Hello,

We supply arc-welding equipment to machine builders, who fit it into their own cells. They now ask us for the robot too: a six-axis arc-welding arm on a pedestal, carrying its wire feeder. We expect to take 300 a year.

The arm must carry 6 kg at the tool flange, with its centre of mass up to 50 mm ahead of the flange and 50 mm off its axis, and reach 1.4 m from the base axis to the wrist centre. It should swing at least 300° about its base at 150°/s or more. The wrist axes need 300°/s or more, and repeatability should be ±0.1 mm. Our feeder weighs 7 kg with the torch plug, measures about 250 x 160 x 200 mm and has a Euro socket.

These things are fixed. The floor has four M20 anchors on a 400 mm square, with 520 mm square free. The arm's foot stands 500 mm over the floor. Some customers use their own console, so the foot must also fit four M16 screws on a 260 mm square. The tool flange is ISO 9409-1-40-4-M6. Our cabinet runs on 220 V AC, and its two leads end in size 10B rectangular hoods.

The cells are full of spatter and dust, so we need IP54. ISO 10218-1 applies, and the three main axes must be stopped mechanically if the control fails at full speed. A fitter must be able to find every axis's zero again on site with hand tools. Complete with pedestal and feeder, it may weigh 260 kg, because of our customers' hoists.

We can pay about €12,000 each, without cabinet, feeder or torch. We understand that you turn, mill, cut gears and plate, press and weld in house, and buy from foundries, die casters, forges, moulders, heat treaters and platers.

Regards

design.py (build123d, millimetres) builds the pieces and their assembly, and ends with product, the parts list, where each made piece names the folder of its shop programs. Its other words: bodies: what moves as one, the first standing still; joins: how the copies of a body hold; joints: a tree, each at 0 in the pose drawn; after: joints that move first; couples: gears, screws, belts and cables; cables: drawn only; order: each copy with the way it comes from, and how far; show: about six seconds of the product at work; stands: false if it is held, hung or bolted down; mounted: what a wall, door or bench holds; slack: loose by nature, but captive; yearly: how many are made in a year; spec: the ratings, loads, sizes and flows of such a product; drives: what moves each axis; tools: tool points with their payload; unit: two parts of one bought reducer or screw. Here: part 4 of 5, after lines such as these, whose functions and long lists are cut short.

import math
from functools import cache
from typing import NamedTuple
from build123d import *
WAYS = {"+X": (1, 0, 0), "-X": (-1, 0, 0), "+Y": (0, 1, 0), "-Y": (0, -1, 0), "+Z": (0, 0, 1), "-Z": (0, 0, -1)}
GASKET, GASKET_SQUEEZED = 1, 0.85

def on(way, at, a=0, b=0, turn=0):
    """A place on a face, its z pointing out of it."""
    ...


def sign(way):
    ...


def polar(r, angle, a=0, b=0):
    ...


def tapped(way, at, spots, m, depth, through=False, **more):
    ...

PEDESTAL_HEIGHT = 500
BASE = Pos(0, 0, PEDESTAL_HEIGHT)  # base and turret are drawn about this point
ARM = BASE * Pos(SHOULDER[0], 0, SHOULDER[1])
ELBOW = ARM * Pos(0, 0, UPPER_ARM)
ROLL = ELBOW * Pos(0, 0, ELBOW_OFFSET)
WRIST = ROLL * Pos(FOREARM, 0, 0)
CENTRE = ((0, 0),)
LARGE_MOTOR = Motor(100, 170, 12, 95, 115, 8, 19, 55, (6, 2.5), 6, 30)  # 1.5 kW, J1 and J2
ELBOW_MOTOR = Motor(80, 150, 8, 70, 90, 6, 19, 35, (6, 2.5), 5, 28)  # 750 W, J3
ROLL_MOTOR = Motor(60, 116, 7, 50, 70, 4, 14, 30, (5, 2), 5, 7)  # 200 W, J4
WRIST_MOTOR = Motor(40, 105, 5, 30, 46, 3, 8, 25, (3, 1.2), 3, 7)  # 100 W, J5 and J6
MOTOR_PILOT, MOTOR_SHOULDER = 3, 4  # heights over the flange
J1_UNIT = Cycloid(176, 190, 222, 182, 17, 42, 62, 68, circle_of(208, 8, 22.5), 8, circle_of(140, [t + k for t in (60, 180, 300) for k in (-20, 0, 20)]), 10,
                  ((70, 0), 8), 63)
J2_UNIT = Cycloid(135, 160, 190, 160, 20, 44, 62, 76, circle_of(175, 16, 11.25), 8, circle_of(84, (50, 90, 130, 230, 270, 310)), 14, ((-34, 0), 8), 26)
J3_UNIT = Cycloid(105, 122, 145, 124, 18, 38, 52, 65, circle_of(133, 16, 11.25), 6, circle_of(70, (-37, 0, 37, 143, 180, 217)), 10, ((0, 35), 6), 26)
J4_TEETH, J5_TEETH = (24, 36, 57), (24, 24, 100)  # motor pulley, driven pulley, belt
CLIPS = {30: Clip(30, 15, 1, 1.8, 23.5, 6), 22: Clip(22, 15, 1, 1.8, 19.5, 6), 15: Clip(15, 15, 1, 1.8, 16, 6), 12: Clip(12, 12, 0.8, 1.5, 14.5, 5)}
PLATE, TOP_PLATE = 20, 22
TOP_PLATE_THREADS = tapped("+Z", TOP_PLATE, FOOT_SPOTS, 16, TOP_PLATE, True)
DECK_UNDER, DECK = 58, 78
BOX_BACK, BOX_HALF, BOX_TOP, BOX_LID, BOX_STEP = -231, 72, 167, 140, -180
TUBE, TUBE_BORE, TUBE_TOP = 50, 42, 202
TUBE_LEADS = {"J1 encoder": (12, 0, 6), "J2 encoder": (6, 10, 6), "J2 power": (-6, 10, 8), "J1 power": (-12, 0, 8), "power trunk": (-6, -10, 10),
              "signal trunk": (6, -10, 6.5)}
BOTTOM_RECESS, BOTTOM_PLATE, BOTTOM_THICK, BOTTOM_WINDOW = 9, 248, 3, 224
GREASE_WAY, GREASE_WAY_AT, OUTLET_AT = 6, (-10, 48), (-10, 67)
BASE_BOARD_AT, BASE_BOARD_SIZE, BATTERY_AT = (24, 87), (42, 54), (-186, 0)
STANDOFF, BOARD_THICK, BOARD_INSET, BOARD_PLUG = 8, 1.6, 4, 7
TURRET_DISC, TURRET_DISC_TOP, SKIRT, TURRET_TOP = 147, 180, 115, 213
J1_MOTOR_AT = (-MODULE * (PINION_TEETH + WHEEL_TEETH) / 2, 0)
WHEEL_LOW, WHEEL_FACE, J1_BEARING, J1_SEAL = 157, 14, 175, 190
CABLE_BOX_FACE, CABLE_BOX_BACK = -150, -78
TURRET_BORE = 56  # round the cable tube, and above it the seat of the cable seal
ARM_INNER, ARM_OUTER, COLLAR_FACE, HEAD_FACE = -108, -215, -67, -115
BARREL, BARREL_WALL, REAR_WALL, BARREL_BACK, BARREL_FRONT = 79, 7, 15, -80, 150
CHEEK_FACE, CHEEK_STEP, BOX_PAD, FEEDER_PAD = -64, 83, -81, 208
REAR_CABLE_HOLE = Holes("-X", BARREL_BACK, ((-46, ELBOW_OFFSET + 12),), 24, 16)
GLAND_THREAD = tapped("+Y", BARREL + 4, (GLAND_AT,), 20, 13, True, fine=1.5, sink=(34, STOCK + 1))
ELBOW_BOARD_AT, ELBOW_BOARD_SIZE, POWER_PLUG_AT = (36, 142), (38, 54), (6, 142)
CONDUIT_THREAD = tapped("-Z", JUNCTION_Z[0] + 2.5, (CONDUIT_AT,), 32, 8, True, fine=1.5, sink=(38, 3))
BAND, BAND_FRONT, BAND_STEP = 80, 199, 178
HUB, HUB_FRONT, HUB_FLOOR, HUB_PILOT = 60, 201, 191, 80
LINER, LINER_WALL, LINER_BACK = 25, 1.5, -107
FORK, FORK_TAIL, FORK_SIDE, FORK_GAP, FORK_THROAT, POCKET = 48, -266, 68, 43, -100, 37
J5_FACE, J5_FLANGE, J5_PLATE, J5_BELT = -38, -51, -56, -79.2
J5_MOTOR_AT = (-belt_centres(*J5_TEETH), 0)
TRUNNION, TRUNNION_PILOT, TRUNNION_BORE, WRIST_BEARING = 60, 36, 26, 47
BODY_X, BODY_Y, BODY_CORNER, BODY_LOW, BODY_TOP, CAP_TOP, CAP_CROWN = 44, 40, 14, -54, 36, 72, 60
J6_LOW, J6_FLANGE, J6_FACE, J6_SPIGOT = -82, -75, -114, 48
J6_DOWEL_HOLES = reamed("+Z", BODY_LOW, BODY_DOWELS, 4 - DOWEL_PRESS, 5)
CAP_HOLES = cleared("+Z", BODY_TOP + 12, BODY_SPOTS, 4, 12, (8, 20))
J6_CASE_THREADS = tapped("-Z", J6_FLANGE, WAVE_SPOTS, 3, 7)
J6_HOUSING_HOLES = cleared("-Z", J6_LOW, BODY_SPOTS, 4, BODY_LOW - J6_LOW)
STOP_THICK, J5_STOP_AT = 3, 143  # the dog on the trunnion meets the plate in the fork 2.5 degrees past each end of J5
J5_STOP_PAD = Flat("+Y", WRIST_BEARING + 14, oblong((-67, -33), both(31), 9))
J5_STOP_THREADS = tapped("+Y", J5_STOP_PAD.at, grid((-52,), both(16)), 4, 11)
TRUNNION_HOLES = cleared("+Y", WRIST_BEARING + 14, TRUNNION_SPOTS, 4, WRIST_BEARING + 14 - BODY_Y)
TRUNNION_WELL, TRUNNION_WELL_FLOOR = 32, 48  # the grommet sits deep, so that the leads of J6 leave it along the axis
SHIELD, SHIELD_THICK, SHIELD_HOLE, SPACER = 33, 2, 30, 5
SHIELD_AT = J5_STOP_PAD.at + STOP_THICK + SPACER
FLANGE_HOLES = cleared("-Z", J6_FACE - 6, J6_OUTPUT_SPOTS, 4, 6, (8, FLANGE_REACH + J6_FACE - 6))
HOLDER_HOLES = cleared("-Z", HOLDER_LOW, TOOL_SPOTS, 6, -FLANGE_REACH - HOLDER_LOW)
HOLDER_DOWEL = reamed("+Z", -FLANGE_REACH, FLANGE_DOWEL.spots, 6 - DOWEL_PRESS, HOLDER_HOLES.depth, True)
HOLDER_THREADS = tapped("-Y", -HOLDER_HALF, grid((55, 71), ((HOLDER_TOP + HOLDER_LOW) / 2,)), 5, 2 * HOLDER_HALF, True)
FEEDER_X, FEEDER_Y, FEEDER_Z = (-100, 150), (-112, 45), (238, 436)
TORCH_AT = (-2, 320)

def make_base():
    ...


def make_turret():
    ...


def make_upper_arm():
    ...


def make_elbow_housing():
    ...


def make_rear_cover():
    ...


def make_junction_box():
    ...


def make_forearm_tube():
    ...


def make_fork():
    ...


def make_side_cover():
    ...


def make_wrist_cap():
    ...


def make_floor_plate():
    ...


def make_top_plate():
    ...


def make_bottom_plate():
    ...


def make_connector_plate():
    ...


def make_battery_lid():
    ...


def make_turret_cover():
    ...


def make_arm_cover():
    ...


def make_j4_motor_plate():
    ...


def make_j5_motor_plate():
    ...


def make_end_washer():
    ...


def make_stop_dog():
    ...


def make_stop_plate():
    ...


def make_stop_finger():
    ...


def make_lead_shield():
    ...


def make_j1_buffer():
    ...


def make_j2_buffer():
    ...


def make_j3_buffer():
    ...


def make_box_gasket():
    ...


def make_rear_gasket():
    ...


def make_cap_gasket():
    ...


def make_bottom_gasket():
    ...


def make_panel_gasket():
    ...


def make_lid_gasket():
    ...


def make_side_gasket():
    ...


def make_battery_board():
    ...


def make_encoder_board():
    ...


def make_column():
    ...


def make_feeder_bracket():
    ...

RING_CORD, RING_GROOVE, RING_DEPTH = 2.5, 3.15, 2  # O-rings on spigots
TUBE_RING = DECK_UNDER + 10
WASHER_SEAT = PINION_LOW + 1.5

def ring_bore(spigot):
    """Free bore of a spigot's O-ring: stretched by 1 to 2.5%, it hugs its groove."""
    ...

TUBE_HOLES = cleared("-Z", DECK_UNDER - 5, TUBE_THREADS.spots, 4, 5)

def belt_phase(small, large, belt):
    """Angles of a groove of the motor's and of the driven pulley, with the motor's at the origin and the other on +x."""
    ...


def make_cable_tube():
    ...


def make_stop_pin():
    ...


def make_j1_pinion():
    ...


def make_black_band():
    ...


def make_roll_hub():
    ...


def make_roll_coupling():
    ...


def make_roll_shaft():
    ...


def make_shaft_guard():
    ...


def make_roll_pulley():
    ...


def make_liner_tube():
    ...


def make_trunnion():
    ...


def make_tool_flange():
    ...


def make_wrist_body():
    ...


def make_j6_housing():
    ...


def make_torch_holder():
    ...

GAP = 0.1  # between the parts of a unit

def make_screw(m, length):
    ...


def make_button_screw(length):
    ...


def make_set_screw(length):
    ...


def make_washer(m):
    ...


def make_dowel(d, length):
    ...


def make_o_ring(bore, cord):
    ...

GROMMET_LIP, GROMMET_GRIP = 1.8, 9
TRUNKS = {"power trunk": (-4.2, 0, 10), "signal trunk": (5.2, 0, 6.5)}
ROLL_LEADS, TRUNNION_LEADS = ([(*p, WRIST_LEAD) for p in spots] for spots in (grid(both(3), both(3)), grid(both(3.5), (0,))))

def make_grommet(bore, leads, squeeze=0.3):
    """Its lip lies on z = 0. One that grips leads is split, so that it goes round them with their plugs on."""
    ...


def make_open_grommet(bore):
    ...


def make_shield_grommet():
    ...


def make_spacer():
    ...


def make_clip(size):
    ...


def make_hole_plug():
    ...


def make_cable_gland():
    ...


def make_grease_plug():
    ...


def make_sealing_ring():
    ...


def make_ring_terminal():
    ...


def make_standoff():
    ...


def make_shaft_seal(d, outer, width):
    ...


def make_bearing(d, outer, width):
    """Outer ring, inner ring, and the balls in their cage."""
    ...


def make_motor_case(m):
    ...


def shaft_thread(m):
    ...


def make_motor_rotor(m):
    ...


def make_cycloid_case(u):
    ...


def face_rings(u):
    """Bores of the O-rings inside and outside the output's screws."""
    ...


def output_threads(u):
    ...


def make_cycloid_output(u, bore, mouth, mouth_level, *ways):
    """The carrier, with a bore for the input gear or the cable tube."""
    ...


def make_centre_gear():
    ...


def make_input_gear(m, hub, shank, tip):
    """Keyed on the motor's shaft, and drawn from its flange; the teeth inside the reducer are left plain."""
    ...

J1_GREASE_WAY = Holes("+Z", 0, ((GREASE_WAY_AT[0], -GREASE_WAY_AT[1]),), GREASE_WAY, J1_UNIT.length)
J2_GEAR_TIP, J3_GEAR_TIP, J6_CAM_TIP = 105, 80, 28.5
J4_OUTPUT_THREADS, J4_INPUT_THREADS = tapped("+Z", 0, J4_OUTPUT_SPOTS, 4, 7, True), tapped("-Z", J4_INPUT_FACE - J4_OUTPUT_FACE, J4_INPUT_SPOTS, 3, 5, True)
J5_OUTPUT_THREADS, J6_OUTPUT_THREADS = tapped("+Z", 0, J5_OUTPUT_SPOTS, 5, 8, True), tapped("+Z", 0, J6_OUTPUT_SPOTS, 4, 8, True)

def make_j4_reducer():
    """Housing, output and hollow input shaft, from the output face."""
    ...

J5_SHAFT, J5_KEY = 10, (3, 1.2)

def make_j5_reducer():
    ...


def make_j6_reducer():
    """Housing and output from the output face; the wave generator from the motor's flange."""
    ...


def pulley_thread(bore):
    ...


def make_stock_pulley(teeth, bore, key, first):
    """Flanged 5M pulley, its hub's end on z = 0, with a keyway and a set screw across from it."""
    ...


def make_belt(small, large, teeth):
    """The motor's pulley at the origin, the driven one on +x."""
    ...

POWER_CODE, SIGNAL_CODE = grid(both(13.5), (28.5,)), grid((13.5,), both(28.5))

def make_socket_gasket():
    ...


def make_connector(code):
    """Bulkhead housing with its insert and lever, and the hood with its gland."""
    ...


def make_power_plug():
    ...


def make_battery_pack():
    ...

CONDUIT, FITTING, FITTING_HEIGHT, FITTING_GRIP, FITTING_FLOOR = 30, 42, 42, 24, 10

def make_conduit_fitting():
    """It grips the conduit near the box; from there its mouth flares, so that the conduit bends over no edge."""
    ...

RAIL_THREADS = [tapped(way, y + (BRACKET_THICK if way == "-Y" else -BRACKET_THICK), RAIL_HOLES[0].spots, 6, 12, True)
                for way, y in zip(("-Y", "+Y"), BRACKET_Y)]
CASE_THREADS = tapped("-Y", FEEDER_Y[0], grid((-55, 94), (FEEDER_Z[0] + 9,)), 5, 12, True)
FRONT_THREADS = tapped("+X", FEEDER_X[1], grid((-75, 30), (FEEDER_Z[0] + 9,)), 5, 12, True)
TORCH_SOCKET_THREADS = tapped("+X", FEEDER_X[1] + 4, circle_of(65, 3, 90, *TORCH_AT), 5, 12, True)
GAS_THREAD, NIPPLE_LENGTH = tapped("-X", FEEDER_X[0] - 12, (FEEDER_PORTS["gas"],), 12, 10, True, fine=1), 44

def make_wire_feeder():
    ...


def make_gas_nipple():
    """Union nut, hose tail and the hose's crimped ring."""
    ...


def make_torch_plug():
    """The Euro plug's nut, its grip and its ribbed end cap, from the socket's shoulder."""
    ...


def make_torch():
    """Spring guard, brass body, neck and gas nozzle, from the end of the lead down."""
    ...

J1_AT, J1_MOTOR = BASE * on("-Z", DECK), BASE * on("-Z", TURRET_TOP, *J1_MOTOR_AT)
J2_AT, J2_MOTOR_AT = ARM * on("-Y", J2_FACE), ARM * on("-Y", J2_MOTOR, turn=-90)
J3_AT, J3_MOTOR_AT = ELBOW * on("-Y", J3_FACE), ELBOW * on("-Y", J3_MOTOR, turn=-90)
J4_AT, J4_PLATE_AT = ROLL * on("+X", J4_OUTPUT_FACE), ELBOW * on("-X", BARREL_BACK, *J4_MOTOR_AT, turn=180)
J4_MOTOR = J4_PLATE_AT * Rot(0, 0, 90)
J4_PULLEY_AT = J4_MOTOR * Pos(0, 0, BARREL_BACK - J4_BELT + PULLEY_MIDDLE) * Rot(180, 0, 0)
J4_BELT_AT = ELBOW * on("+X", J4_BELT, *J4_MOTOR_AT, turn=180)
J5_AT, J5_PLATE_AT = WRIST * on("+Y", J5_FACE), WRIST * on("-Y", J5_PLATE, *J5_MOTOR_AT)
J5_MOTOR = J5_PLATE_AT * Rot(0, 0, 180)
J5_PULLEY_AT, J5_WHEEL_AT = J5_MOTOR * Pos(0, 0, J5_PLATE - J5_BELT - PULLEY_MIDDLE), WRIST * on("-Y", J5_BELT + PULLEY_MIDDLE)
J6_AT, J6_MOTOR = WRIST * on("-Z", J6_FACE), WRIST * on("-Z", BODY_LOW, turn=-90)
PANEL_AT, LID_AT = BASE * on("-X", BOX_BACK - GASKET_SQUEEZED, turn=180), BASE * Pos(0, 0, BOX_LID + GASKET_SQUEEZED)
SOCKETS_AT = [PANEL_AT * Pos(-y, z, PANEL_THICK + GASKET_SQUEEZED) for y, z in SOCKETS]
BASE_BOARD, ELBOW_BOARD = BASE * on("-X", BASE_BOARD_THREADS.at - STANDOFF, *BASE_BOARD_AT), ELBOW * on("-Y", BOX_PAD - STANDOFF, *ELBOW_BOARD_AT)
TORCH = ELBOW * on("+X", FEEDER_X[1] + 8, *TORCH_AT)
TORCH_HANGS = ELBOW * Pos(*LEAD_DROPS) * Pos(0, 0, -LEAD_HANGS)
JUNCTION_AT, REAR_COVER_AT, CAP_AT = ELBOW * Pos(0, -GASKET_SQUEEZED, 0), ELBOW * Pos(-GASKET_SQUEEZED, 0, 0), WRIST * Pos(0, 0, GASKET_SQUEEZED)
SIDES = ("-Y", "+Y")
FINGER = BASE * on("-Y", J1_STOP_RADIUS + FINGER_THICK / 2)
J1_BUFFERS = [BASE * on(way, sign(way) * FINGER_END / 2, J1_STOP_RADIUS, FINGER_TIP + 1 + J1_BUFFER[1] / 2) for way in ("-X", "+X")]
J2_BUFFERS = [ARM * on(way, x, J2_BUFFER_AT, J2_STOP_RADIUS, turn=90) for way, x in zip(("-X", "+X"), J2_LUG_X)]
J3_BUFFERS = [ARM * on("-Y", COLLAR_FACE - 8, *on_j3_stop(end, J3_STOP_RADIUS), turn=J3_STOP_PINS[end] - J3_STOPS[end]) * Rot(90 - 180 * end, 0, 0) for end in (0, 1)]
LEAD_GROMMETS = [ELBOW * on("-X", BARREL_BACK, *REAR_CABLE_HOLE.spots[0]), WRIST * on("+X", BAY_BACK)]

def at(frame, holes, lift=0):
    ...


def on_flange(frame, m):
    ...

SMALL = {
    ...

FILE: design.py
    "trunnion": ("Screw M4x35", "wrist", at(WRIST, TRUNNION_HOLES, STOP_THICK)),
    "J5 spacers": ("Spacer", "forearm", at(WRIST, J5_STOP_THREADS, STOP_THICK)),
    "J5 stop": ("Screw M4x20", "forearm", at(WRIST, J5_STOP_THREADS, STOP_THICK + SPACER + SHIELD_THICK)),
    "J6 motor": ("Screw M3x10", "wrist", on_flange(J6_MOTOR, WRIST_MOTOR)),
    "J6 cam": ("Screw M3x10", "J6 rotor", [J6_MOTOR * Pos(0, 0, J6_CAM_TIP)]),
    "J6 case": ("Screw M3x12", "wrist", at(WRIST, J6_CASE_THREADS, 7)),
    "J6 dowels": ("Dowel 4x10", "wrist", at(WRIST, J6_DOWEL_HOLES, -5)),
    "J6 housing": ("Screw M4x35", "wrist", at(WRIST, J6_HOUSING_HOLES)),
    "cap": ("Screw M4x20", "wrist", at(CAP_AT, CAP_HOLES)),
    "flange": ("Screw M4x12", "flange", at(WRIST, FLANGE_HOLES)),
    "holder dowel": ("Dowel 6x16", "flange", at(WRIST, HOLDER_DOWEL, -HOLDER_DOWEL.depth)),
    "holder": ("Screw M6x20", "flange", at(WRIST, HOLDER_HOLES)),
    "torch clamp": ("Screw M5x16", "flange", at(WRIST, HOLDER_THREADS)),
}


def places_of(piece):
    return [place for name, _, places in SMALL.values() if name == piece for place in places]


def screws(m, length):
    return [place * make_screw(m, length) for place in places_of(f"Screw M{m}x{length}")]


def copies(use):
    keys = list(SMALL)
    piece, _, places = SMALL[use]
    before = sum(len(SMALL[k][2]) for k in keys[:keys.index(use)] if SMALL[k][0] == piece)
    return [f"{piece}-{before + k + 1}" for k in range(len(places))]


def spigot_ring(frame, u):
    return frame * Pos(0, 0, 6 - u.spigot_back) * make_o_ring(u.spigot - 2 * RING_DEPTH, RING_CORD)


def face_ring(frame, u, outer=True):
    return frame * Pos(0, 0, -0.6) * make_o_ring(face_rings(u)[outer], 2)


def motor_ring(frame, m):
    return frame * Pos(0, 0, MOTOR_PILOT - 0.5) * make_o_ring(m.pilot - 12, 2)


if __name__ == "__main__":
    power_socket, power_hood = make_connector(POWER_CODE)
    signal_socket, signal_hood = make_connector(SIGNAL_CODE)
    j4_housing, j4_output, j4_input = make_j4_reducer()
    j5_housing, j5_output, j5_input = make_j5_reducer()
    j6_housing, j6_output, j6_cam = make_j6_reducer()
    torch_nut, torch_grip, torch_cap = make_torch_plug()
    torch_guard, torch_body, torch_neck, torch_nozzle = make_torch()
    side_cover, side_gasket = make_side_cover(), make_side_gasket()
    large_bearings = (BASE * Pos(0, 0, J1_BEARING), WRIST * on("+Y", WRIST_BEARING))
    shaft_bearing = ROLL * on("+X", BARREL_BACK)
    assembly = Compound(children=[
        Pos(0, 0, 0) * make_floor_plate(),  # Floor plate-1
        Pos(0, 0, PLATE) * make_column(),  # Column-1
        Pos(0, 0, PEDESTAL_HEIGHT - TOP_PLATE) * make_top_plate(),  # Top plate-1
        BASE * make_base(),  # Base-1
        BASE * on("-Z", BOTTOM_RECESS) * make_bottom_gasket(),  # Bottom gasket-1
        BASE * on("-Z", BOTTOM_RECESS - GASKET_SQUEEZED) * make_bottom_plate(),  # Bottom plate-1
        BASE * on("-X", BOX_BACK, turn=180) * make_panel_gasket(),  # Panel gasket-1
        PANEL_AT * make_connector_plate(),  # Connector plate-1
        *[place * Pos(0, 0, -GASKET_SQUEEZED) * make_socket_gasket() for place in SOCKETS_AT],  # Socket gasket
        SOCKETS_AT[0] * power_socket,  # Base socket-1
        SOCKETS_AT[0] * power_hood,  # Cable hood-1
        SOCKETS_AT[1] * signal_socket,  # Signal socket-1
        SOCKETS_AT[1] * signal_hood,  # Signal hood-1
        BASE * Pos(0, 0, BOX_LID) * make_lid_gasket(),  # Lid gasket-1
        LID_AT * make_battery_lid(),  # Battery lid-1
        BASE_BOARD * make_battery_board(),  # Battery board-1
        LID_AT * on("-Z", 0, *BATTERY_AT) * make_battery_pack(),  # Battery pack-1
        BASE * make_cable_tube(),  # Cable tube-1
        BASE * Pos(0, 0, TUBE_RING) * make_o_ring(TUBE - 2 * RING_DEPTH, RING_CORD),  # Tube O-ring-1
        BASE * on("+Z", TURRET_TOP) * make_grommet(TURRET_BORE, TUBE_LEADS.values(), 1.4),  # Cable seal-1
        BASE * on("-Z", TUBE_HOLES.at) * make_open_grommet(TUBE_BORE),  # Tube grommet-1

        BASE * Pos(*GREASE_WAY_AT, DECK - 0.6) * make_o_ring(8, 2),  # Outlet O-ring-1
        FINGER * make_stop_finger(),  # Stop finger-1
        *[place * make_j1_buffer() for place in J1_BUFFERS],  # J1 buffer
        J1_AT * make_cycloid_case(J1_UNIT),  # J1 reducer case-1
        J1_AT * make_cycloid_output(J1_UNIT, 57, 73.2, GAP - 45, J1_GREASE_WAY),  # J1 reducer output-1
        BASE * make_centre_gear(),  # J1 centre gear-1
        spigot_ring(J1_AT, J1_UNIT),  # J1 case O-ring-1
        face_ring(J1_AT, J1_UNIT),  # J1 face O-ring-1
        face_ring(J1_AT, J1_UNIT, False),  # J1 bore O-ring-1
        BASE * make_turret(),  # Turret-1
        BASE * on("-Z", J1_SEAL + 8) * make_shaft_seal(TUBE, 72, 8),  # J1 seal-1
        *[place * make_bearing(60, 78, 10)[0] for place in large_bearings],  # Large outer ring
        *[place * make_bearing(60, 78, 10)[1] for place in large_bearings],  # Large inner ring
        *[place * make_bearing(60, 78, 10)[2] for place in large_bearings],  # Large balls
        *[place * make_motor_case(LARGE_MOTOR) for place in (J1_MOTOR, J2_MOTOR_AT)],  # Large motor
        *[place * make_motor_rotor(LARGE_MOTOR) for place in (J1_MOTOR, J2_MOTOR_AT)],  # Large rotor
        *[motor_ring(place, LARGE_MOTOR) for place in (J1_MOTOR, J2_MOTOR_AT)],  # Large motor O-ring
        BASE * Pos(*J1_MOTOR_AT) * make_j1_pinion(),  # J1 pinion-1
        J1_MOTOR * Pos(0, 0, TURRET_TOP - WASHER_SEAT) * make_end_washer(),  # End washer-1
        BASE * on("-Y", CABLE_BOX_FACE) * make_turret_cover(),  # Turret cover-1
        J2_AT * make_cycloid_case(J2_UNIT),  # J2 reducer case-1
        J2_AT * make_cycloid_output(J2_UNIT, 19, 36, -56),  # J2 reducer output-1
        J2_MOTOR_AT * make_input_gear(LARGE_MOTOR, 34, 18, J2_GEAR_TIP),  # J2 input gear-1
        spigot_ring(J2_AT, J2_UNIT),  # J2 case O-ring-1
        face_ring(J2_AT, J2_UNIT),  # J2 face O-ring-1
        face_ring(J2_AT, J2_UNIT, False),  # J2 bore O-ring-1
        ARM * make_upper_arm(),  # Upper arm-1
        *[place * make_j2_buffer() for place in J2_BUFFERS],  # J2 buffer
        *[place * make_j3_buffer() for place in J3_BUFFERS],  # J3 buffer
        ARM * on("-Y", ARM_OUTER) * make_arm_cover(),  # Arm cover-1
        J3_AT * make_cycloid_case(J3_UNIT),  # J3 reducer case-1
        J3_AT * make_cycloid_output(J3_UNIT, 16, 32, -49),  # J3 reducer output-1
        J3_MOTOR_AT * make_input_gear(ELBOW_MOTOR, 30, 15, J3_GEAR_TIP),  # J3 input gear-1
        spigot_ring(J3_AT, J3_UNIT),  # J3 case O-ring-1
        face_ring(J3_AT, J3_UNIT),  # J3 face O-ring-1
        face_ring(J3_AT, J3_UNIT, False),  # J3 bore O-ring-1
        ELBOW * make_elbow_housing(),  # Elbow housing-1
        J3_MOTOR_AT * make_motor_case(ELBOW_MOTOR),  # Elbow motor-1
        J3_MOTOR_AT * make_motor_rotor(ELBOW_MOTOR),  # Elbow rotor-1
        motor_ring(J3_MOTOR_AT, ELBOW_MOTOR),  # Elbow motor O-ring-1
        ELBOW * on("+X", BARREL_BACK - GASKET) * make_rear_gasket(),  # Rear gasket-1
        REAR_COVER_AT * make_rear_cover(),  # Rear cover-1
        ELBOW * on("-Y", BOX_PAD) * make_box_gasket(),  # Box gasket-1
        JUNCTION_AT * make_junction_box(),  # Junction box-1
        at(JUNCTION_AT, CONDUIT_THREAD)[0] * make_conduit_fitting(),  # Conduit fitting-1
        at(JUNCTION_AT, CONDUIT_THREAD, FITTING_FLOOR)[0] * make_grommet(26, TRUNKS.values(), 1),  # Conduit seal-1
        at(ELBOW, GLAND_THREAD)[0] * make_cable_gland(),  # Cable gland-1
        ELBOW_BOARD * make_encoder_board(),  # Encoder board-1
        ELBOW * on("-Y", BOX_PAD, *POWER_PLUG_AT) * make_power_plug(),  # Power plug-1
        ELBOW * make_feeder_bracket(),  # Feeder bracket-1
        ELBOW * make_wire_feeder(),  # Wire feeder-1
        at(ELBOW, GAS_THREAD)[0] * make_gas_nipple(),  # Gas nipple-1
        TORCH * torch_nut,  # Torch nut-1
        TORCH * torch_grip,  # Torch grip-1
        TORCH * torch_cap,  # Torch cap-1
        TORCH_HANGS * torch_guard,  # Torch guard-1
        TORCH_HANGS * torch_body,  # Torch body-1
        TORCH_HANGS * torch_neck,  # Torch neck-1
        TORCH_HANGS * torch_nozzle,  # Torch nozzle-1
        J4_PLATE_AT * make_j4_motor_plate(),  # J4 motor plate-1
        J4_MOTOR * make_motor_case(ROLL_MOTOR),  # Roll motor-1
        J4_MOTOR * make_motor_rotor(ROLL_MOTOR),  # Roll rotor-1
        J4_PULLEY_AT * make_stock_pulley(J4_TEETH[0], ROLL_MOTOR.shaft, ROLL_MOTOR.key, belt_phase(*J4_TEETH)[0] + 90),  # J4 motor pulley-1
        J4_BELT_AT * make_belt(*J4_TEETH),  # J4 belt-1
        ROLL * make_roll_pulley(),  # Roll pulley-1
        ROLL * make_roll_shaft(),  # Roll shaft-1
        ROLL * make_roll_coupling(),  # Roll coupling-1
        ROLL * make_shaft_guard(),  # Shaft guard-1
        shaft_bearing * make_bearing(40, 52, 7)[0],  # Small outer ring-1
        shaft_bearing * make_bearing(40, 52, 7)[1],  # Small inner ring-1
        shaft_bearing * make_bearing(40, 52, 7)[2],  # Small balls-1
        J4_AT * j4_housing,  # J4 reducer housing-1
        J4_AT * j4_output,  # J4 reducer output-1
        J4_AT * j4_input,  # J4 reducer input-1
        ROLL * make_black_band(),  # Black band-1
        ROLL * on("-X", BAND_FRONT - 1) * make_shaft_seal(2 * HUB, 140, 12),  # J4 seal-1
        ROLL * make_roll_hub(),  # Roll hub-1
        ROLL * make_liner_tube(),  # Liner tube-1
        ROLL * on("-X", LINER_BACK) * make_open_grommet(LINER - 2 * LINER_WALL),  # Liner grommet-1
        *[place * make_grommet(REAR_CABLE_HOLE.d, ROLL_LEADS) for place in LEAD_GROMMETS],  # Lead grommet
        ROLL * make_forearm_tube(),  # Forearm tube-1
        WRIST * make_fork(),  # Fork-1
        *[WRIST * on(way, sign(way) * FORK_SIDE) * side_gasket for way in SIDES],  # Side gasket
        *[WRIST * on(way, sign(way) * (FORK_SIDE + GASKET_SQUEEZED)) * side_cover for way in SIDES],  # Side cover
        J5_PLATE_AT * make_j5_motor_plate(),  # J5 motor plate-1
        *[place * make_motor_case(WRIST_MOTOR) for place in (J5_MOTOR, J6_MOTOR)],  # Wrist motor
        *[place * make_motor_rotor(WRIST_MOTOR) for place in (J5_MOTOR, J6_MOTOR)],  # Wrist rotor
        J5_PULLEY_AT * make_stock_pulley(J5_TEETH[0], WRIST_MOTOR.shaft, WRIST_MOTOR.key, belt_phase(*J5_TEETH)[0] + 180),  # J5 motor pulley-1
        J5_WHEEL_AT * make_stock_pulley(J5_TEETH[1], J5_SHAFT, J5_KEY, belt_phase(*J5_TEETH)[1]),  # J5 driven pulley-1
        WRIST * on("-Y", J5_BELT, *J5_MOTOR_AT) * make_belt(*J5_TEETH),  # J5 belt-1
        J5_AT * j5_housing,  # J5 reducer housing-1
        J5_AT * j5_output,  # J5 reducer output-1
        J5_AT * j5_input,  # J5 reducer input-1
        WRIST * make_wrist_body(),  # Wrist body-1
        WRIST * make_trunnion(),  # Trunnion-1
        WRIST * on("+Y", TRUNNION_WELL_FLOOR) * make_grommet(TRUNNION_BORE, TRUNNION_LEADS),  # Trunnion grommet-1
        WRIST * on("+Y", TRUNNION_HOLES.at) * make_stop_dog(),  # Stop dog-1
        WRIST * on("+Y", J5_STOP_PAD.at) * make_stop_plate(),  # Stop plate-1
        WRIST * on("+Y", SHIELD_AT) * make_lead_shield(),  # Lead shield-1
        WRIST * on("+Y", SHIELD_AT) * make_shield_grommet(),  # Shield grommet-1
        WRIST * Pos(0, 0, BODY_TOP) * make_cap_gasket(),  # Cap gasket-1
        CAP_AT * make_wrist_cap(),  # Wrist cap-1
        WRIST * make_j6_housing(),  # J6 housing-1
        J6_AT * j6_housing,  # J6 reducer housing-1
        J6_AT * j6_output,  # J6 reducer output-1
        J6_MOTOR * j6_cam,  # J6 wave generator-1
        WRIST * Pos(0, 0, J6_FLANGE + 3.5) * make_o_ring(J6_SPIGOT - 2 * RING_DEPTH, RING_CORD),  # J6 O-ring-1
        WRIST * make_tool_flange(),  # Tool flange-1
        WRIST * make_torch_holder(),  # Torch holder-1
        *[place * make_grease_plug() for place in places_of("Grease plug")],  # Grease plug
        *[place * make_hole_plug() for place in places_of("Hole plug")],  # Hole plug
        *[place * make_sealing_ring() for place in places_of("Sealing ring")],  # Sealing ring
        *[place * make_ring_terminal() for place in places_of("Ring terminal")],  # Ring terminal
        *[place * make_standoff() for place in places_of("Standoff")],  # Standoff
        *[place * make_spacer() for place in places_of("Spacer")],  # Spacer
        *[place * make_stop_pin() for place in places_of("Stop pin")],  # Stop pin
        *[place * make_clip(12) for place in places_of("Clip 12")],  # Clip 12
        *[place * make_clip(15) for place in places_of("Clip 15")],  # Clip 15
        *[place * make_clip(22) for place in places_of("Clip 22")],  # Clip 22
        *[place * make_clip(30) for place in places_of("Clip 30")],  # Clip 30
        *[place * make_washer(10) for place in places_of("Washer M10")],  # Washer M10
        *[place * make_washer(14) for place in places_of("Washer M14")],  # Washer M14
        *[place * make_dowel(4, 10) for place in places_of("Dowel 4x10")],  # Dowel 4x10
        *[place * make_dowel(6, 16) for place in places_of("Dowel 6x16")],  # Dowel 6x16
        *[place * make_dowel(8, 20) for place in places_of("Dowel 8x20")],  # Dowel 8x20
        *[place * make_dowel(10, 24) for place in places_of("Dowel 10x24")],  # Dowel 10x24
        *[place * make_set_screw(6) for place in places_of("Set screw M4x6")],  # Set screw M4x6
        *[place * make_button_screw(10) for place in places_of("Button screw")],  # Button screw
        *screws(3, 6),  # Screw M3x6
        *screws(3, 8),  # Screw M3x8
        *screws(3, 10),  # Screw M3x10
        *screws(3, 12),  # Screw M3x12
        *screws(4, 10),  # Screw M4x10
        *screws(4, 12),  # Screw M4x12
        *screws(4, 16),  # Screw M4x16
        *screws(4, 20),  # Screw M4x20
        *screws(4, 25),  # Screw M4x25
        *screws(4, 35),  # Screw M4x35
        *screws(5, 8),  # Screw M5x8
        *screws(5, 12),  # Screw M5x12
        *screws(5, 16),  # Screw M5x16
        *screws(5, 40),  # Screw M5x40
        *screws(5, 55),  # Screw M5x55
        *screws(6, 12),  # Screw M6x12
        *screws(6, 16),  # Screw M6x16
        *screws(6, 20),  # Screw M6x20
        *screws(6, 25),  # Screw M6x25
        *screws(6, 30),  # Screw M6x30
        *screws(6, 60),  # Screw M6x60
        *screws(8, 25),  # Screw M8x25
        *screws(8, 40),  # Screw M8x40
        *screws(10, 35),  # Screw M10x35
        *screws(10, 40),  # Screw M10x40
        *screws(14, 50),  # Screw M14x50
        *screws(16, 60),  # Screw M16x60
    ])


# ---------------------------------------------------------------- the product
ORANGE = "#ee6414 paint"
J1_NAME = "hollow cycloidal reducer RV-50C, 32.54 to 1, 490 N m, with its centre gear"
J2_NAME = "cycloidal reducer RV-40E, 121 to 1, 412 N m, with its input gear"
J3_NAME = "cycloidal reducer RV-20E, 121 to 1, 167 N m, with its input gear"
J4_NAME = "hollow-shaft strain wave reducer, size 25, 50 to 1, 39 N m"
J5_NAME = "flat strain wave reducer with input shaft, size 17, 80 to 1, 15 N m"
SOCKET_NAME = "rectangular connector size 10B, 42 poles and earth, pin insert, bulkhead housing with lever, coding pins and hood, 250 V 10 A"
SIGNAL_NAME = "screened rectangular connector size 10B, 18 poles, socket insert, bulkhead housing with lever, coding pins and hood"
FEEDER_NAME = "robot wire feeder, four rolls, 24 V 90 W, with speed feedback and Euro socket"
TORCH_PLUG_NAME = "Euro plug of an air-cooled 350 A torch lead"
TORCH_NAME = "air-cooled MAG robot torch, 350 A, straight neck"
J6_NAME = "strain wave reducer for a motor's shaft, size 17, 50 to 1, 16 N m"


def made(name, material, finish, *threads):
    return {name: {"folder": name.lower().replace(" ", "_"), "material": material, "finish": finish, **listed(threads)}}


def bought(name, what, material, finish, grams, *threads, **more):
    return {name: {"bought": what, "material": material, "finish": finish, "grams": grams, **listed(threads), **more}}


def listed(threads):
    return {"threads": [t for holes in threads for t in ([holes] if isinstance(holes, dict) else holes.threads())]} if threads else {}


def stud(d, pitch, length):
    return {"male": True, "d": d, "pitch": pitch, "from": [0, 0, 0], "to": [0, 0, -length]}


def servo(size, m, watts, torque, amps, brake, case, rotor):
    what = f"AC servo motor {m.frame} frame, 220 V {watts} W {amps} A, {torque} N m at 3000 rpm, up to 5000 rpm"
    what += f", with shaft seal, 24 V brake of {brake} N m and absolute encoder"
    return bought(f"{size} motor", what, "aluminium", "black paint", case) | bought(f"{size} rotor", what, "steel", "bright steel", rotor, shaft_thread(m))


def bearing(size, what, *grams):
    return {k: v for part, g in zip(("outer ring", "inner ring", "balls"), grams)
            for k, v in bought(f"{size} {part}", what, "bearing steel", "ground steel", g).items()}


def o_ring(name, bore, cord):
    return {name: {"bought": f"ORING {bore}x{cord}"}}


PIECES = (
    made("Floor plate", "mild steel S235", ORANGE) | made("Column", "mild steel S235", ORANGE) | made("Top plate", "mild steel S235", ORANGE, TOP_PLATE_THREADS)
    | made("Base", "ductile iron", ORANGE) | made("Turret", "ductile iron", ORANGE) | made("Upper arm", "aluminium A356", ORANGE)
    | made("Elbow housing", "aluminium A356", ORANGE) | made("Rear cover", "aluminium A356", ORANGE)
    | made("Junction box", "aluminium A356", ORANGE, CONDUIT_THREAD)
    | made("Forearm tube", "aluminium A356", ORANGE) | made("Fork", "aluminium A356", ORANGE) | made("Side cover", "aluminium A356", ORANGE)
    | made("Wrist cap", "aluminium A356", ORANGE)
    | made("Bottom plate", "mild steel S235", "zinc steel") | made("Connector plate", "mild steel S235", ORANGE)
    | made("Battery lid", "mild steel S235", ORANGE)
    | made("Turret cover", "mild steel S235", ORANGE) | made("Arm cover", "mild steel S235", ORANGE) | made("Feeder bracket", "mild steel S235", "black paint")
    | made("J4 motor plate", "mild steel S235", "zinc steel") | made("J5 motor plate", "mild steel S235", "zinc steel")
    | made("Side gasket", "rubber NBR", "black rubber")
    | made("Bottom gasket", "rubber NBR", "black rubber") | made("Panel gasket", "rubber NBR", "black rubber")
    | made("Lid gasket", "rubber NBR", "black rubber")
    | made("Box gasket", "rubber NBR", "black rubber") | made("Rear gasket", "rubber NBR", "black rubber") | made("Cap gasket", "rubber NBR", "black rubber")
    | made("Stop dog", "structural steel S355", "blackened steel") | made("Stop plate", "structural steel S355", "blackened steel")
    | made("Battery board", "FR4", "green") | made("Encoder board", "FR4", "green")
    | made("Stop pin", "alloy steel 42CrMo4", "blackened steel") | made("Shaft guard", "aluminium 6061-T6", "aluminium")
    | made("J1 buffer", "rubber NBR", "black rubber") | made("J2 buffer", "rubber NBR", "black rubber") | made("J3 buffer", "rubber NBR", "black rubber")
    | made("Cable tube", "steel C45", "blackened steel") | made("J1 pinion", "case-hardening steel 16MnCr5", "grey steel")
    | made("Black band", "aluminium 6061-T6", "black")
    | made("Roll hub", "aluminium 7075-T6", "dark grey") | made("Roll coupling", "aluminium 6061-T6", "aluminium")
    | made("Roll shaft", "aluminium 7075-T6", "aluminium")
    | made("Roll pulley", "aluminium 6061-T6", "black") | made("Liner tube", "aluminium 6061-T6", "aluminium")
    | made("Trunnion", "aluminium 7075-T6", "aluminium")
    | made("Tool flange", "steel C45", "blackened steel") | made("Wrist body", "aluminium 6061-T6", ORANGE)
    | made("J6 housing", "aluminium 6061-T6", "#cf3a2c paint")
    | made("Torch holder", "aluminium 6061-T6", "aluminium") | made("End washer", "structural steel S355", "blackened steel")
    | made("Stop finger", "structural steel S355", "zinc steel") | made("Lead shield", "mild steel S235", "zinc steel")
    | servo("Large", LARGE_MOTOR, 1500, 4.77, 8.2, 8, 4200, 1500) | servo("Elbow", ELBOW_MOTOR, 750, 2.39, 4.1, 3.2, 2300, 800)
    | servo("Roll", ROLL_MOTOR, 200, 0.64, 1.5, 1.3, 1000, 300) | servo("Wrist", WRIST_MOTOR, 100, 0.32, 1.1, 0.32, 520, 130)
    | bought("J1 reducer case", J1_NAME, "alloy steel", "grey steel", 5200)
    | bought("J1 reducer output", J1_NAME, "alloy steel", "grey steel", 9400, output_threads(J1_UNIT))
    | bought("J1 centre gear", J1_NAME, "alloy steel", "ground steel", 1950)
    | bought("J2 reducer case", J2_NAME, "alloy steel", "grey steel", 3700)
    | bought("J2 reducer output", J2_NAME, "alloy steel", "grey steel", 5600, output_threads(J2_UNIT))
    | bought("J2 input gear", J2_NAME, "alloy steel", "ground steel", 350)
    | bought("J3 reducer case", J3_NAME, "alloy steel", "grey steel", 1900)
    | bought("J3 reducer output", J3_NAME, "alloy steel", "grey steel", 2800, output_threads(J3_UNIT))
    | bought("J3 input gear", J3_NAME, "alloy steel", "ground steel", 180)
    | bought("J4 reducer housing", J4_NAME, "alloy steel", "grey steel", 1428)
    | bought("J4 reducer output", J4_NAME, "bearing steel", "bright steel", 420, J4_OUTPUT_THREADS)
    | bought("J4 reducer input", J4_NAME, "alloy steel", "bright steel", 200, J4_INPUT_THREADS)
    | bought("J5 reducer housing", J5_NAME, "alloy steel", "grey steel", 330)
    | bought("J5 reducer output", J5_NAME, "bearing steel", "bright steel", 200, J5_OUTPUT_THREADS)
    | bought("J5 reducer input", J5_NAME, "alloy steel", "bright steel", 80)
    | bought("J6 reducer housing", J6_NAME, "alloy steel", "grey steel", 380)
    | bought("J6 reducer output", J6_NAME, "bearing steel", "bright steel", 240, J6_OUTPUT_THREADS)
    | bought("J6 wave generator", J6_NAME, "bearing steel", "bright steel", 60)
    | bearing("Large", "thin section bearing 60 x 78 x 10, radial, sealed, C3, 11.4 kN", 49, 43, 12)
    | bearing("Small", "thin section bearing 40 x 52 x 7, radial, sealed, C3, 3.4 kN", 16, 13, 4)
    | bought("J1 seal", "rotary shaft seal 50 x 72 x 8, type A, nbr", "rubber NBR", "black rubber", 28)
    | bought("J4 seal", "rotary shaft seal 120 x 140 x 12, type A, nbr", "rubber NBR", "black rubber", 75)
    | bought("J4 motor pulley", "timing pulley HTD 5M, 24 teeth, 9 mm belt, bore 14, keyway", "aluminium 6061", "aluminium", 36,
             pulley_thread(ROLL_MOTOR.shaft))
    | bought("J5 motor pulley", "timing pulley HTD 5M, 24 teeth, 9 mm belt, bore 8, keyway", "aluminium 6061", "aluminium", 40,
             pulley_thread(WRIST_MOTOR.shaft))
    | bought("J5 driven pulley", "timing pulley HTD 5M, 24 teeth, 9 mm belt, bore 10, keyway", "aluminium 6061", "aluminium", 39, pulley_thread(J5_SHAFT))
    | bought("J4 belt", "timing belt round-tooth 5 mm, 9 wide, endless, 285 long, 57 teeth", "rubber", "black rubber", 10, flexible=True)
    | bought("J5 belt", "timing belt round-tooth 5 mm, 9 wide, endless, 500 long, 100 teeth", "rubber", "black rubber", 17, flexible=True)
    | bought("Socket gasket", "flange gasket for a size 10B bulkhead housing", "rubber NBR", "black rubber", 2)
    | bought("Base socket", SOCKET_NAME, "aluminium", "grey paint", 200)
    | bought("Cable hood", SOCKET_NAME, "aluminium", "grey paint", 220)
    | bought("Signal socket", SIGNAL_NAME, "aluminium", "grey paint", 190) | bought("Signal hood", SIGNAL_NAME, "aluminium", "grey paint", 210)
    | bought("Power plug", "keyed panel plug and socket, 24 poles, 250 V 13 A", "PA66", "white plastic", 25)
    | bought("Battery pack", "encoder battery, two ER14505 primary cells 3.6 V 2.6 Ah, with bracket and keyed lead", "lithium thionyl chloride",
             "#1560c8 plastic", 44)
    | bought("Conduit fitting", "divisible conduit fitting M32x1.5 with a flared mouth, for 30 mm two-part corrugated tube", "PA66", "black plastic", 32, stud(32, 1.5, 8))
    | bought("Conduit seal", "split sealing grommet for an M32 conduit fitting, two leads", "rubber NBR", "black rubber", 6)
    | bought("Gas nipple", "shielding gas nipple M12x1 with union nut and hose tail", "brass", "brass", 60, stud(12, 1, 8))
    | bought("Wire feeder", FEEDER_NAME, "steel", "#3c3a3a paint", 6200, *RAIL_THREADS, CASE_THREADS, FRONT_THREADS, TORCH_SOCKET_THREADS, GAS_THREAD,
             {"male": True, "d": 33, "pitch": 2, "from": [FEEDER_X[1] + 8, *TORCH_AT], "to": [FEEDER_X[1] + 22, *TORCH_AT]})
    | bought("Torch nut", TORCH_PLUG_NAME, "PA66", "black plastic", 90,
             {"male": False, "d": 33, "pitch": 2, "from": [0, 0, 0], "to": [0, 0, 14]})
    | bought("Torch grip", TORCH_PLUG_NAME, "PA66", "#2438b8 plastic", 320) | bought("Torch cap", TORCH_PLUG_NAME, "PA66", "black plastic", 20)
    | bought("Torch guard", TORCH_NAME, "spring steel", "blackened steel", 60) | bought("Torch body", TORCH_NAME, "brass", "brass", 170)
    | bought("Torch neck", TORCH_NAME, "copper", "black plastic", 130) | bought("Torch nozzle", TORCH_NAME, "copper", "chrome", 110)
    | bought("Grease plug", "screw plug DIN908 M10x1, steel, hexagon socket 5", "mild steel S235", "zinc steel", 7.3, stud(10, 1, 8))
    | bought("Sealing ring", "flat sealing ring DIN 7603 10 x 14 x 1, copper, for M10", "copper", "copper", 0.65)
    | bought("Ring terminal", "bare crimp ring terminal M5, 4 mm2", "copper, tinned", "tin", 1.5)
    | bought("Standoff", "male-female hexagon standoff M3 x 8 + 4, 5.5 across flats, brass", "brass", "brass", 1.7, stud(3, 0.5, 4),
             tapped("+Z", STANDOFF, CENTRE, 3, 6))
    | bought("Cable seal", "split multi-hole cable grommet for a 56 mm bore, six leads", "rubber NBR", "black rubber", 30)
    | bought("Hole plug", "push-in rubber sealing plug for a 6.6 mm hole", "rubber NBR", "black rubber", 0.5)
    | bought("Tube grommet", "open cable grommet for a 42 mm bore", "rubber NBR", "black rubber", 5)
    | bought("Liner grommet", "open cable grommet for a 22 mm bore", "rubber NBR", "black rubber", 2)
    | bought("Lead grommet", "split multi-hole cable grommet for a 24 mm bore, four leads", "rubber NBR", "black rubber", 5)
    | bought("Shield grommet", "rubber grommet for a 30 mm hole, 30 x 24, 2 mm panel", "rubber", "black rubber", 4.22, flexible=True)
    | bought("Spacer", "aluminium round spacer M4 x 5, plain, outside 8", "aluminium", "aluminium", 0.48)
    | bought("Trunnion grommet", "split multi-hole cable grommet for a 26 mm bore, two leads", "rubber NBR", "black rubber", 7)
    | {k: v for (size, c), grams in zip(CLIPS.items(), (20.7, 16.7, 13.3, 7.2))
       for k, v in bought(f"Clip {size}", f"cushioned steel loop clamp for {size} mm, {c.width} wide, long tail, M{c.screw}", "steel", "zinc steel", grams).items()}
    | o_ring("Outlet O-ring", 8, 2)
    | bought("Cable gland", "cable gland M20x1.5 with a two-hole insert", "PA66", "black plastic", 10, stud(20, 1.5, 8))
    | o_ring("Tube O-ring", ring_bore(TUBE), RING_CORD) | o_ring("J6 O-ring", ring_bore(J6_SPIGOT), RING_CORD)
    | o_ring("Large motor O-ring", 83, 2) | o_ring("Elbow motor O-ring", 58, 2)
    | {k: v for j, u in (("J1", J1_UNIT), ("J2", J2_UNIT), ("J3", J3_UNIT))
       for k, v in (o_ring(f"{j} case O-ring", ring_bore(u.spigot), RING_CORD) | o_ring(f"{j} bore O-ring", face_rings(u)[0], 2)
                    | o_ring(f"{j} face O-ring", face_rings(u)[1], 2)).items()}
    | {"Button screw": {"bought": "ISO7380 M5x10", "finish": "blackened steel"}}
    | {name: {"bought": standard + name.removeprefix(word), **look} for name, _, _ in SMALL.values()
       for word, standard, look in (("Screw", "ISO4762", {"finish": "blackened steel"}), ("Set screw", "ISO4026", {}),
                                    ("Dowel", "ISO2338", {}), ("Washer", "ISO7089", {"finish": ORANGE})) if name.startswith(word)}
    | {f"Screw {size}": {"bought": f"ISO4762 {size}", "finish": ORANGE} for size in ("M16x60", "M14x50", "M10x40")}  # their heads are painted over after tightening
)


def one(*names):
    return [name if name[-1].isdigit() and "-" in name[-3:] else name + "-1" for name in names]


BODIES = {
    "base": [],
    "turret": one("Turret", "Turret cover", "J1 reducer case", "J1 case O-ring", "J1 seal", "Large outer ring", "Large balls", "Large motor", "Large motor-2",
                  "Large motor O-ring", "Large motor O-ring-2", "Cable seal", "J2 reducer case", "J2 case O-ring", "Stop finger", "J1 buffer", "J1 buffer-2"),
    "J1 wheel": one("J1 centre gear", "Large inner ring"),
    "J1 rotor": one("Large rotor", "J1 pinion", "End washer"),
    "J2 rotor": one("Large rotor-2", "J2 input gear"),
    "upper arm": one("Upper arm", "Arm cover", "J2 reducer output", "J2 face O-ring", "J2 bore O-ring", "J3 reducer output", "J3 face O-ring",
                     "J3 bore O-ring", "J2 buffer", "J2 buffer-2", "J3 buffer", "J3 buffer-2"),
    "elbow": one("Elbow housing", "J3 reducer case", "J3 case O-ring", "Elbow motor", "Elbow motor O-ring", "Rear gasket", "Rear cover", "Box gasket",
                 "Junction box", "Conduit fitting", "Cable gland", "Encoder board", "Power plug", "Feeder bracket",
                 "Wire feeder", "Torch nut", "Torch grip", "J4 motor plate", "Roll motor", "J4 belt", "Small outer ring", "Small balls", "J4 reducer housing",
                 "Black band", "J4 seal", "Shaft guard", "Lead grommet", "Conduit seal", "Gas nipple", "Torch cap"),
    "J3 rotor": one("Elbow rotor", "J3 input gear"),
    "J4 rotor": one("Roll rotor", "J4 motor pulley"),
    "J4 shaft": one("Roll shaft", "Roll pulley", "Roll coupling", "Small inner ring", "J4 reducer input"),
    "forearm": one("Forearm tube", "Fork", "J4 reducer output", "Roll hub", "Liner tube", "Side gasket", "Side gasket-2", "Side cover", "Side cover-2",
                   "J5 motor plate", "Wrist motor", "J5 belt",
                   "J5 reducer housing", "Stop plate", "Lead shield", "Shield grommet", "Large outer ring-2", "Large balls-2", "Liner grommet", "Lead grommet-2"),
    "J5 rotor": one("Wrist rotor", "J5 motor pulley"),
    "J5 input": one("J5 reducer input", "J5 driven pulley"),
    "wrist": one("Wrist body", "J5 reducer output", "Trunnion", "Stop dog", "Large inner ring-2", "Cap gasket", "Wrist cap", "J6 housing", "Wrist motor-2",
                 "J6 reducer housing", "J6 O-ring", "Trunnion grommet"),
    "J6 rotor": one("Wrist rotor-2", "J6 wave generator"),
    "torch": one("Torch guard", "Torch body", "Torch neck", "Torch nozzle"),
    "flange": one("Tool flange", "J6 reducer output", "Torch holder"),
}
for use, (_, body, _) in SMALL.items():
    BODIES[body] += copies(use)
BODIES["base"] = one("Base", "Floor plate") + BODIES["base"]


def hinge(name, parent, child, frame, way, span=None):
    return {"name": name, "type": "hinge", "on": parent, "moves": child, "at": list(frame.position), "axis": WAYS[way], **({"range": span} if span else {})}


def put(*names, way=None, travel=60, **more):
    return {"put": [n if n[0] == "@" else one(n)[0] for n in names], **({"from": WAYS[way], "travel": travel} if way else {}), **more}


def fit(use, only=None, travel=0):
    """Small parts go in along their own axis."""
    piece, _, places = SMALL[use]
    names, place = (copies(use), places[0]) if only is None else ([copies(use)[only]], places[only])
    length = int(piece.rpartition("x")[2]) if "x" in piece else 10
    return {"put": names, "from": [round(v, 6) for v in Plane(place).z_dir], "travel": travel or length + 4}


def fit_plugs(name):
    return fit(f"{name} rings"), fit(f"{name} plugs")


def fit_clip(name):
    return fit(f"{name} clip"), fit(f"{name} clip screw")


def fit_buffers(name, places):
    return [{"put": [f"{name}-{k + 1}"], "from": [round(v, 6) for v in Plane(place).z_dir], "travel": 8} for k, place in enumerate(places)]


def fit_sideways(use, lift, centre):
    """Screws under an overhang come in from the side, then along their axis."""
    planes = [Plane(place) for place in SMALL[use][2]]
    outward = lambda p: (p.origin - centre.position).project_to_plane(Plane((0, 0, 0), z_dir=p.z_dir)).normalized()
    return [{"put": [name], "path": [list(p.z_dir * lift), list(outward(p) * 150)]} for name, p in zip(copies(use), planes)]


def aside(name, *steps):
    return {"group": name, "steps": list(steps)}


def stretched(name):
    return put(name, in_place="opened")


def bearing_in(size, number, way):
    return put(*(f"{size} {part}-{number}" for part in ("outer ring", "inner ring", "balls")), way=way, travel=80)


# Every screw gets medium thread locker, which also seals the through threads; reducer screws are class 12.9. On the upper arm they bear on
# hardened washers: M14 at 180 N m, M10 at 65 N m. The J6 motor's and housing's joints get liquid gasket.
ORDER = [
    # Pedestal, base and J1
    put("Floor plate"), put("Column", way="+Z"), put("Top plate", way="+Z"), {**fit("foot dowels"), "from": WAYS["+Z"]},
    # The bearing is pressed onto the centre gear on the bench; its outer ring then slides into the turret.
    aside("centre gear", put("J1 centre gear"), bearing_in("Large", 1, "+Z")),
    aside("J1 unit", put("J1 reducer case", "J1 reducer output"), stretched("J1 case O-ring"), put("J1 face O-ring", "J1 bore O-ring", way="-Z"),
          fit("J1 dowel"), put("@centre gear", way="+Z")),
    aside("tube", put("Cable tube"), stretched("Tube O-ring"), put("Tube grommet", way="-Z")),
    aside("drum", put("Base"), put("Outlet O-ring", way="+Z", travel=100), *fit_plugs("J1 outlet")),
    aside("foot", put("Turret"), put("J1 seal", way="-Z", travel=90), fit("rim plugs"),
          put("@J1 unit", way="-Z", travel=90), fit("J1 case"),
          put("@drum", way="-Z", travel=100), fit("deck"), fit("deck plugs"), put("@tube", way="-Z", travel=230), fit("tube"), put("Bottom gasket", way="-Z"),
          put("Bottom plate", way="-Z"), fit("bottom")),
    aside("lid", put("Battery lid"), put("Battery pack", way="-Z"), fit("battery")),
    put("@foot", way="+Z"), *fit_sideways("foot", 65, BASE), fit("base lug"), fit("base earth"), put("Cable seal", way="+Z"), *fit_clip("base"),
    fit("base posts"), put("Battery board", way="-X", travel=100), fit("base board"),
    put("Panel gasket", way="-X"), put("Connector plate", way="-X"), fit("panel"),
    put("Socket gasket", "Socket gasket-2", way="-X"), put("Base socket", "Signal socket", way="-X"), fit("sockets"),

    put("Lid gasket", way="+Z"), put("@lid", way="+Z", travel=100), fit("lid"), put("Cable hood", "Signal hood", way="-X"),
    aside("finger", put("Stop finger"), *fit_buffers("J1 buffer", J1_BUFFERS)), put("@finger", way="+Z", travel=110), fit("J1 stop"),
    aside("J1 drive", put("Large motor", "Large rotor"), put("Large motor O-ring", way="-Z", travel=70), put("J1 pinion", way="-Z"),
          put("End washer", way="-Z"), fit("J1 pinion")),
    put("@J1 drive", way="+Z", travel=100), fit("J1 motor"), *fit_plugs("J1 port"),
    # Shoulder and upper arm
    aside("J2 unit", put("J2 reducer case", "J2 reducer output"), stretched("J2 case O-ring"), put("J2 face O-ring", "J2 bore O-ring", way="-Y"),
          fit("J2 dowel")),
    aside("J2 drive", put("Large motor-2", "Large rotor-2"), put("Large motor O-ring-2", way="-Y", travel=70), put("J2 input gear", way="-Y"), fit("J2 gear")),
    put("@J2 unit", way="-Y", travel=100), fit("J2 case"), put("@J2 drive", way="+Y", travel=170), fit("J2 motor"), *fit_plugs("J2 port"),
    aside("arm", put("Upper arm"), *fit_buffers("J2 buffer", J2_BUFFERS), *fit_buffers("J3 buffer", J3_BUFFERS)),
    put("@arm", way="-Y"), fit("J2 washers", travel=60), fit("J2 output"), *fit_plugs("J2 outlet"),
    fit("turret lug"), fit("turret earth"), fit("arm lug"), fit("arm earth"), *fit_clip("neck"), *fit_clip("box"), *fit_clip("arm"),
    # Elbow
    aside("J3 unit", put("J3 reducer case", "J3 reducer output"), stretched("J3 case O-ring"), put("J3 face O-ring", "J3 bore O-ring", way="-Y"),
          fit("J3 dowel")),
    aside("J3 drive", put("Elbow motor", "Elbow rotor"), put("Elbow motor O-ring", way="-Y"), put("J3 input gear", way="-Y"), fit("J3 gear")),
    aside("elbow", put("Elbow housing"), put("@J3 unit", way="-Y", travel=90), fit("J3 case"), fit("J3 stops", travel=60)),
    put("@elbow", way="+Y"), fit("J3 washers"), fit("J3 output"), *fit_plugs("J3 outlet"),
    put("@J3 drive", way="+Y", travel=200), fit("J3 motor"), *fit_plugs("J3 port"), put("Cable gland", way="+Y"),
    # Forearm roll
    aside("J4 unit", put("J4 reducer housing", "J4 reducer output", "J4 reducer input"), put("Roll coupling", way="-X"), fit("J4 input"),
          put("Roll shaft", way="-X"), fit("J4 shaft")),
    aside("J4 drive", put("J4 motor plate"), put("Roll motor", "Roll rotor", way="+X"), fit("J4 motor"), put("J4 motor pulley", way="-X"), fit("J4 pulley")),
    aside("hub", put("Roll hub"), fit("hub dowel"), put("Liner tube", way="-X")),
    put("Shaft guard", way="+X", travel=240),
    put("@J4 unit", way="+X", travel=280), fit("J4 case"), bearing_in("Small", 1, "-X"), put("Roll pulley", way="-X"), fit("J4 wheel", 0), fit("J4 wheel", 1),
    put("@J4 drive", way="-X", travel=140), put("J4 belt", in_place="wound"), fit("J4 plate"),
    put("Black band", way="+X"), fit("band"), put("J4 seal", way="+X"), put("@hub", way="+X", travel=330), fit("hub"),
    put("Liner grommet", "Lead grommet", way="-X"),
    # Forearm and wrist, built on the bench
    aside("J5 drive", put("J5 motor plate"), put("Wrist motor", "Wrist rotor", way="+Y"), fit("J5 motor", travel=120), put("J5 motor pulley", way="-Y"),
          fit("J5 pulley")),
    aside("J6 unit", put("J6 reducer housing", "J6 reducer output"), stretched("J6 O-ring")),
    aside("J6 drive", put("J6 housing"), fit("J6 dowels"), put("Wrist motor-2", "Wrist rotor-2", way="+Z"), fit("J6 motor", travel=120),
          put("J6 wave generator", way="-Z"), fit("J6 cam"),
          put("@J6 unit", way="-Z"), fit("J6 case"), put("Tool flange", way="-Z"), fit("flange")),
    # The bearing is pressed onto the trunnion first; a sleeve round the trunnion's head then presses the outer ring into the fork.
    aside("pivot", put("Trunnion"), bearing_in("Large", 2, "-Y")),
    aside("shield", put("Lead shield"), put("Shield grommet", way="+Y", travel=20)),
    aside("forearm", put("Fork"), fit("fork dowel"), put("Forearm tube", way="-X"), fit("neck"), {"put": ["Lead grommet-2"], "path": [[50, 0, 0], [0, 100, 0]]},
          put("Wrist body", way="+X", travel=120),
          put("J5 reducer housing", "J5 reducer output", "J5 reducer input", way="-Y"), fit("J5 case"), fit("J5 output"), put("@pivot", way="+Y"),
          put("Stop dog", way="+Y"), fit("trunnion"), put("Trunnion grommet", way="+Y"), put("Stop plate", way="+Y"), fit("J5 spacers"),
          put("@shield", way="+Y"), fit("J5 stop"), *fit_clip("fork"),
          put("@J6 drive", way="-Z", travel=130), fit("J6 housing"), put("Cap gasket", way="+Z"), put("Wrist cap", way="+Z"), fit("cap"),
          put("J5 driven pulley", way="-Y"), {"put": copies("J5 wheel"), "path": [[-24, 0, 0], [0, -60, 0]]}, put("@J5 drive", way="-Y", travel=140),
          put("J5 belt", in_place="wound"), fit("J5 plate")),
    put("@forearm", way="+X"), *fit_sideways("root", 32, ROLL),
    # Covers, electrics and welding gear
    put("Side gasket", way="-Y"), put("Side cover", way="-Y"), fit("near cover"), put("Side gasket-2", way="+Y"), put("Side cover-2", way="+Y"),
    fit("far cover"),
    put("Rear gasket", way="-X"), put("Rear cover", way="-X"), fit("rear cover"), put("Power plug", way="-Y"), fit("power plug"), fit("elbow posts"),
    put("Encoder board", way="-Y"), fit("elbow board"),
    aside("box", put("Junction box"), put("Conduit fitting", way="-Z"), put("Conduit seal", way="-Z")),
    put("Box gasket", way="-Y"), put("@box", way="-Y", travel=100), fit("junction"),
    put("Arm cover", way="-Y"), fit("arm cover"), put("Turret cover", way="-Y"), fit("turret cover"),
    put("Feeder bracket", way="+Z"), fit("bracket"), put("Wire feeder", way="+Z"), fit("near rail"), fit("far rail"), fit("feeder case"),
    fit("feeder front"), put("Gas nipple", way="-X"), put("Torch nut", "Torch grip", "Torch cap", way="+X"),
    put(*BODIES["torch"], way="+Y", travel=200),
    aside("holder", put("Torch holder"), fit("holder dowel"), fit("torch clamp")), put("@holder", way="-Z"), fit("holder"),
]


def route(body, frame, *points):
    """Points of a cable on one body: (x, y, z), or with the way that it runs there."""
    return [(body, frame.position + Vector(p[:3]), Vector(WAYS.get(p[3], p[3])) if len(p) > 3 else None) for p in points]


def cable(d, finish, *routes):
    stops = [stop for points in routes for stop in points]
    heading = lambda k: sum(((stops[j + 1][1] - stops[j][1]).normalized() for j in (k - 1, k) if 0 <= j < len(stops) - 1), Vector())
    return {"d": d, "finish": finish, "through": [[body, [round(v, 2) for v in p], [round(v, 3) for v in (heading(k) if way is None else way).normalized()]]
                                                  for k, (body, p, way) in enumerate(stops)]}


def in_clip(name, way, across=0, up=0, ends=(-1, 1)):
    """Straight through a clip, beside its middle."""
    piece, body, (place,) = SMALL[f"{name} clip"]
    c = CLIPS[int(piece.split()[1])]
    return [(body, (place * Pos(c.reach + across, end * way * c.width / 2, c.height + up)).position, Plane(place).y_dir * way) for end in ends]


def laid(start, end, frame, radius, out, *corners):
    """From one route to the next: so far straight on, by the corners, and so far straight in, with every corner bent to the radius."""
    (body, first, leaving), (_, last, arriving), stops = start[-1], end[0], []
    path = [first, first + leaving * out, *(frame.position + Vector(p) for p in corners[:-1]), last - arriving * corners[-1], last]
    for before, corner, after in zip(path, path[1:], path[2:]):
        u, v = (corner - before).normalized(), (after - corner).normalized()
        turn, inward = math.radians(u.get_angle(v)), (v - u * u.dot(v)).normalized()
        centre, steps = corner + (inward - u * math.tan(turn / 2)) * radius, math.ceil(turn / math.radians(22.5))
        for cos, sin in ((math.cos(turn * k / steps), math.sin(turn * k / steps)) for k in range(steps + 1)):
            stops.append((body, centre + (u * sin - inward * cos) * radius, u * cos + inward * sin))
    return start + stops + end


BEND = 3.2  # radius of a laid lead, in diameters
# How the leads lie in the connector box: those of the board close to the front wall, and behind them the service loops, on which the
# connector plate comes 120 mm off with everything plugged
BOX_LAYS = {"J1 encoder": (17, (-200, 14, 63), 37), "J2 encoder": (12, (-202, 14, 81), 37), "signal trunk": (11, (-196, 6, 77), 27),
            "J1 power": (74, (-222, 0, 131), (-228, -4, 45), 17), "J2 power": (11, (-149, -43, 115), (-220, 31, 92), 40),
            "power trunk": (12, (-144, -43, 102), (-249, 91, 113), 26), "cabinet": (23, (-184, -29, 8), (-216, -61, 74), (-201, 1, 91), 16),
            "earth": (9, (-140, 19, 65), (-172, -16, 116), (-217, -93, 86), 12)}
IN_THE_CLIP = dict(zip(TUBE_LEADS, (0, 42, 95, 162, 246, 315)))  # degrees round the bundle, from its top


def up_the_tube(lead, start):
    """To the clip in the connector box, in a free loop under the deck and up the axis of J1 to the seal in the turret: 570 mm take the twist."""
    x, y, d = TUBE_LEADS[lead]
    up, out = polar((CLIPS[22].d - d) / 2, IN_THE_CLIP[lead])
    rise = DECK_UNDER - 26 - math.copysign(4, x)  # the leads bend up in two layers
    low, sweep = DECK_UNDER - 2 - rise, (y + 86 + out) / 2
    fall = 32 + up - low
    loop = route("base", BASE, (-125, -22 - out, 40 + up, (1, -0.2, 0)), (-50, -62 - out, 34 + up),
                 *((*polar(sweep, a - 90, 44, y - sweep), low + fall * (1 - a / 180), (*polar(math.pi * sweep, a), -fall)) for a in range(0, 181, 30)),
                 *((x + rise - polar(rise, a)[1], y, low + rise - polar(rise, a)[0], (-polar(1, a)[0], 0, polar(1, a)[1])) for a in range(0, 91, 30)))
    seal = route("turret", BASE, (x, y, TURRET_TOP - GROMMET_GRIP, "+Z"), (x, y, TURRET_TOP + GROMMET_LIP, "+Z"))
    return laid(start, in_clip("base", 1, out, up), BASE, BEND * d, *BOX_LAYS[lead]) + loop + seal


def round_the_neck(side):
    """The spare length of the J2 leads, clipped up clear of the base."""
    return in_clip("neck", 1, 0, side) + route("turret", BASE * Pos(0, side, 0), (194, 28, 190, (1, -0.5, 0.1)), (244, 24, 230, (0.1, 0.5, 0.9)), (210, 70, 266, (-0.8, 0.5, 0.4)))
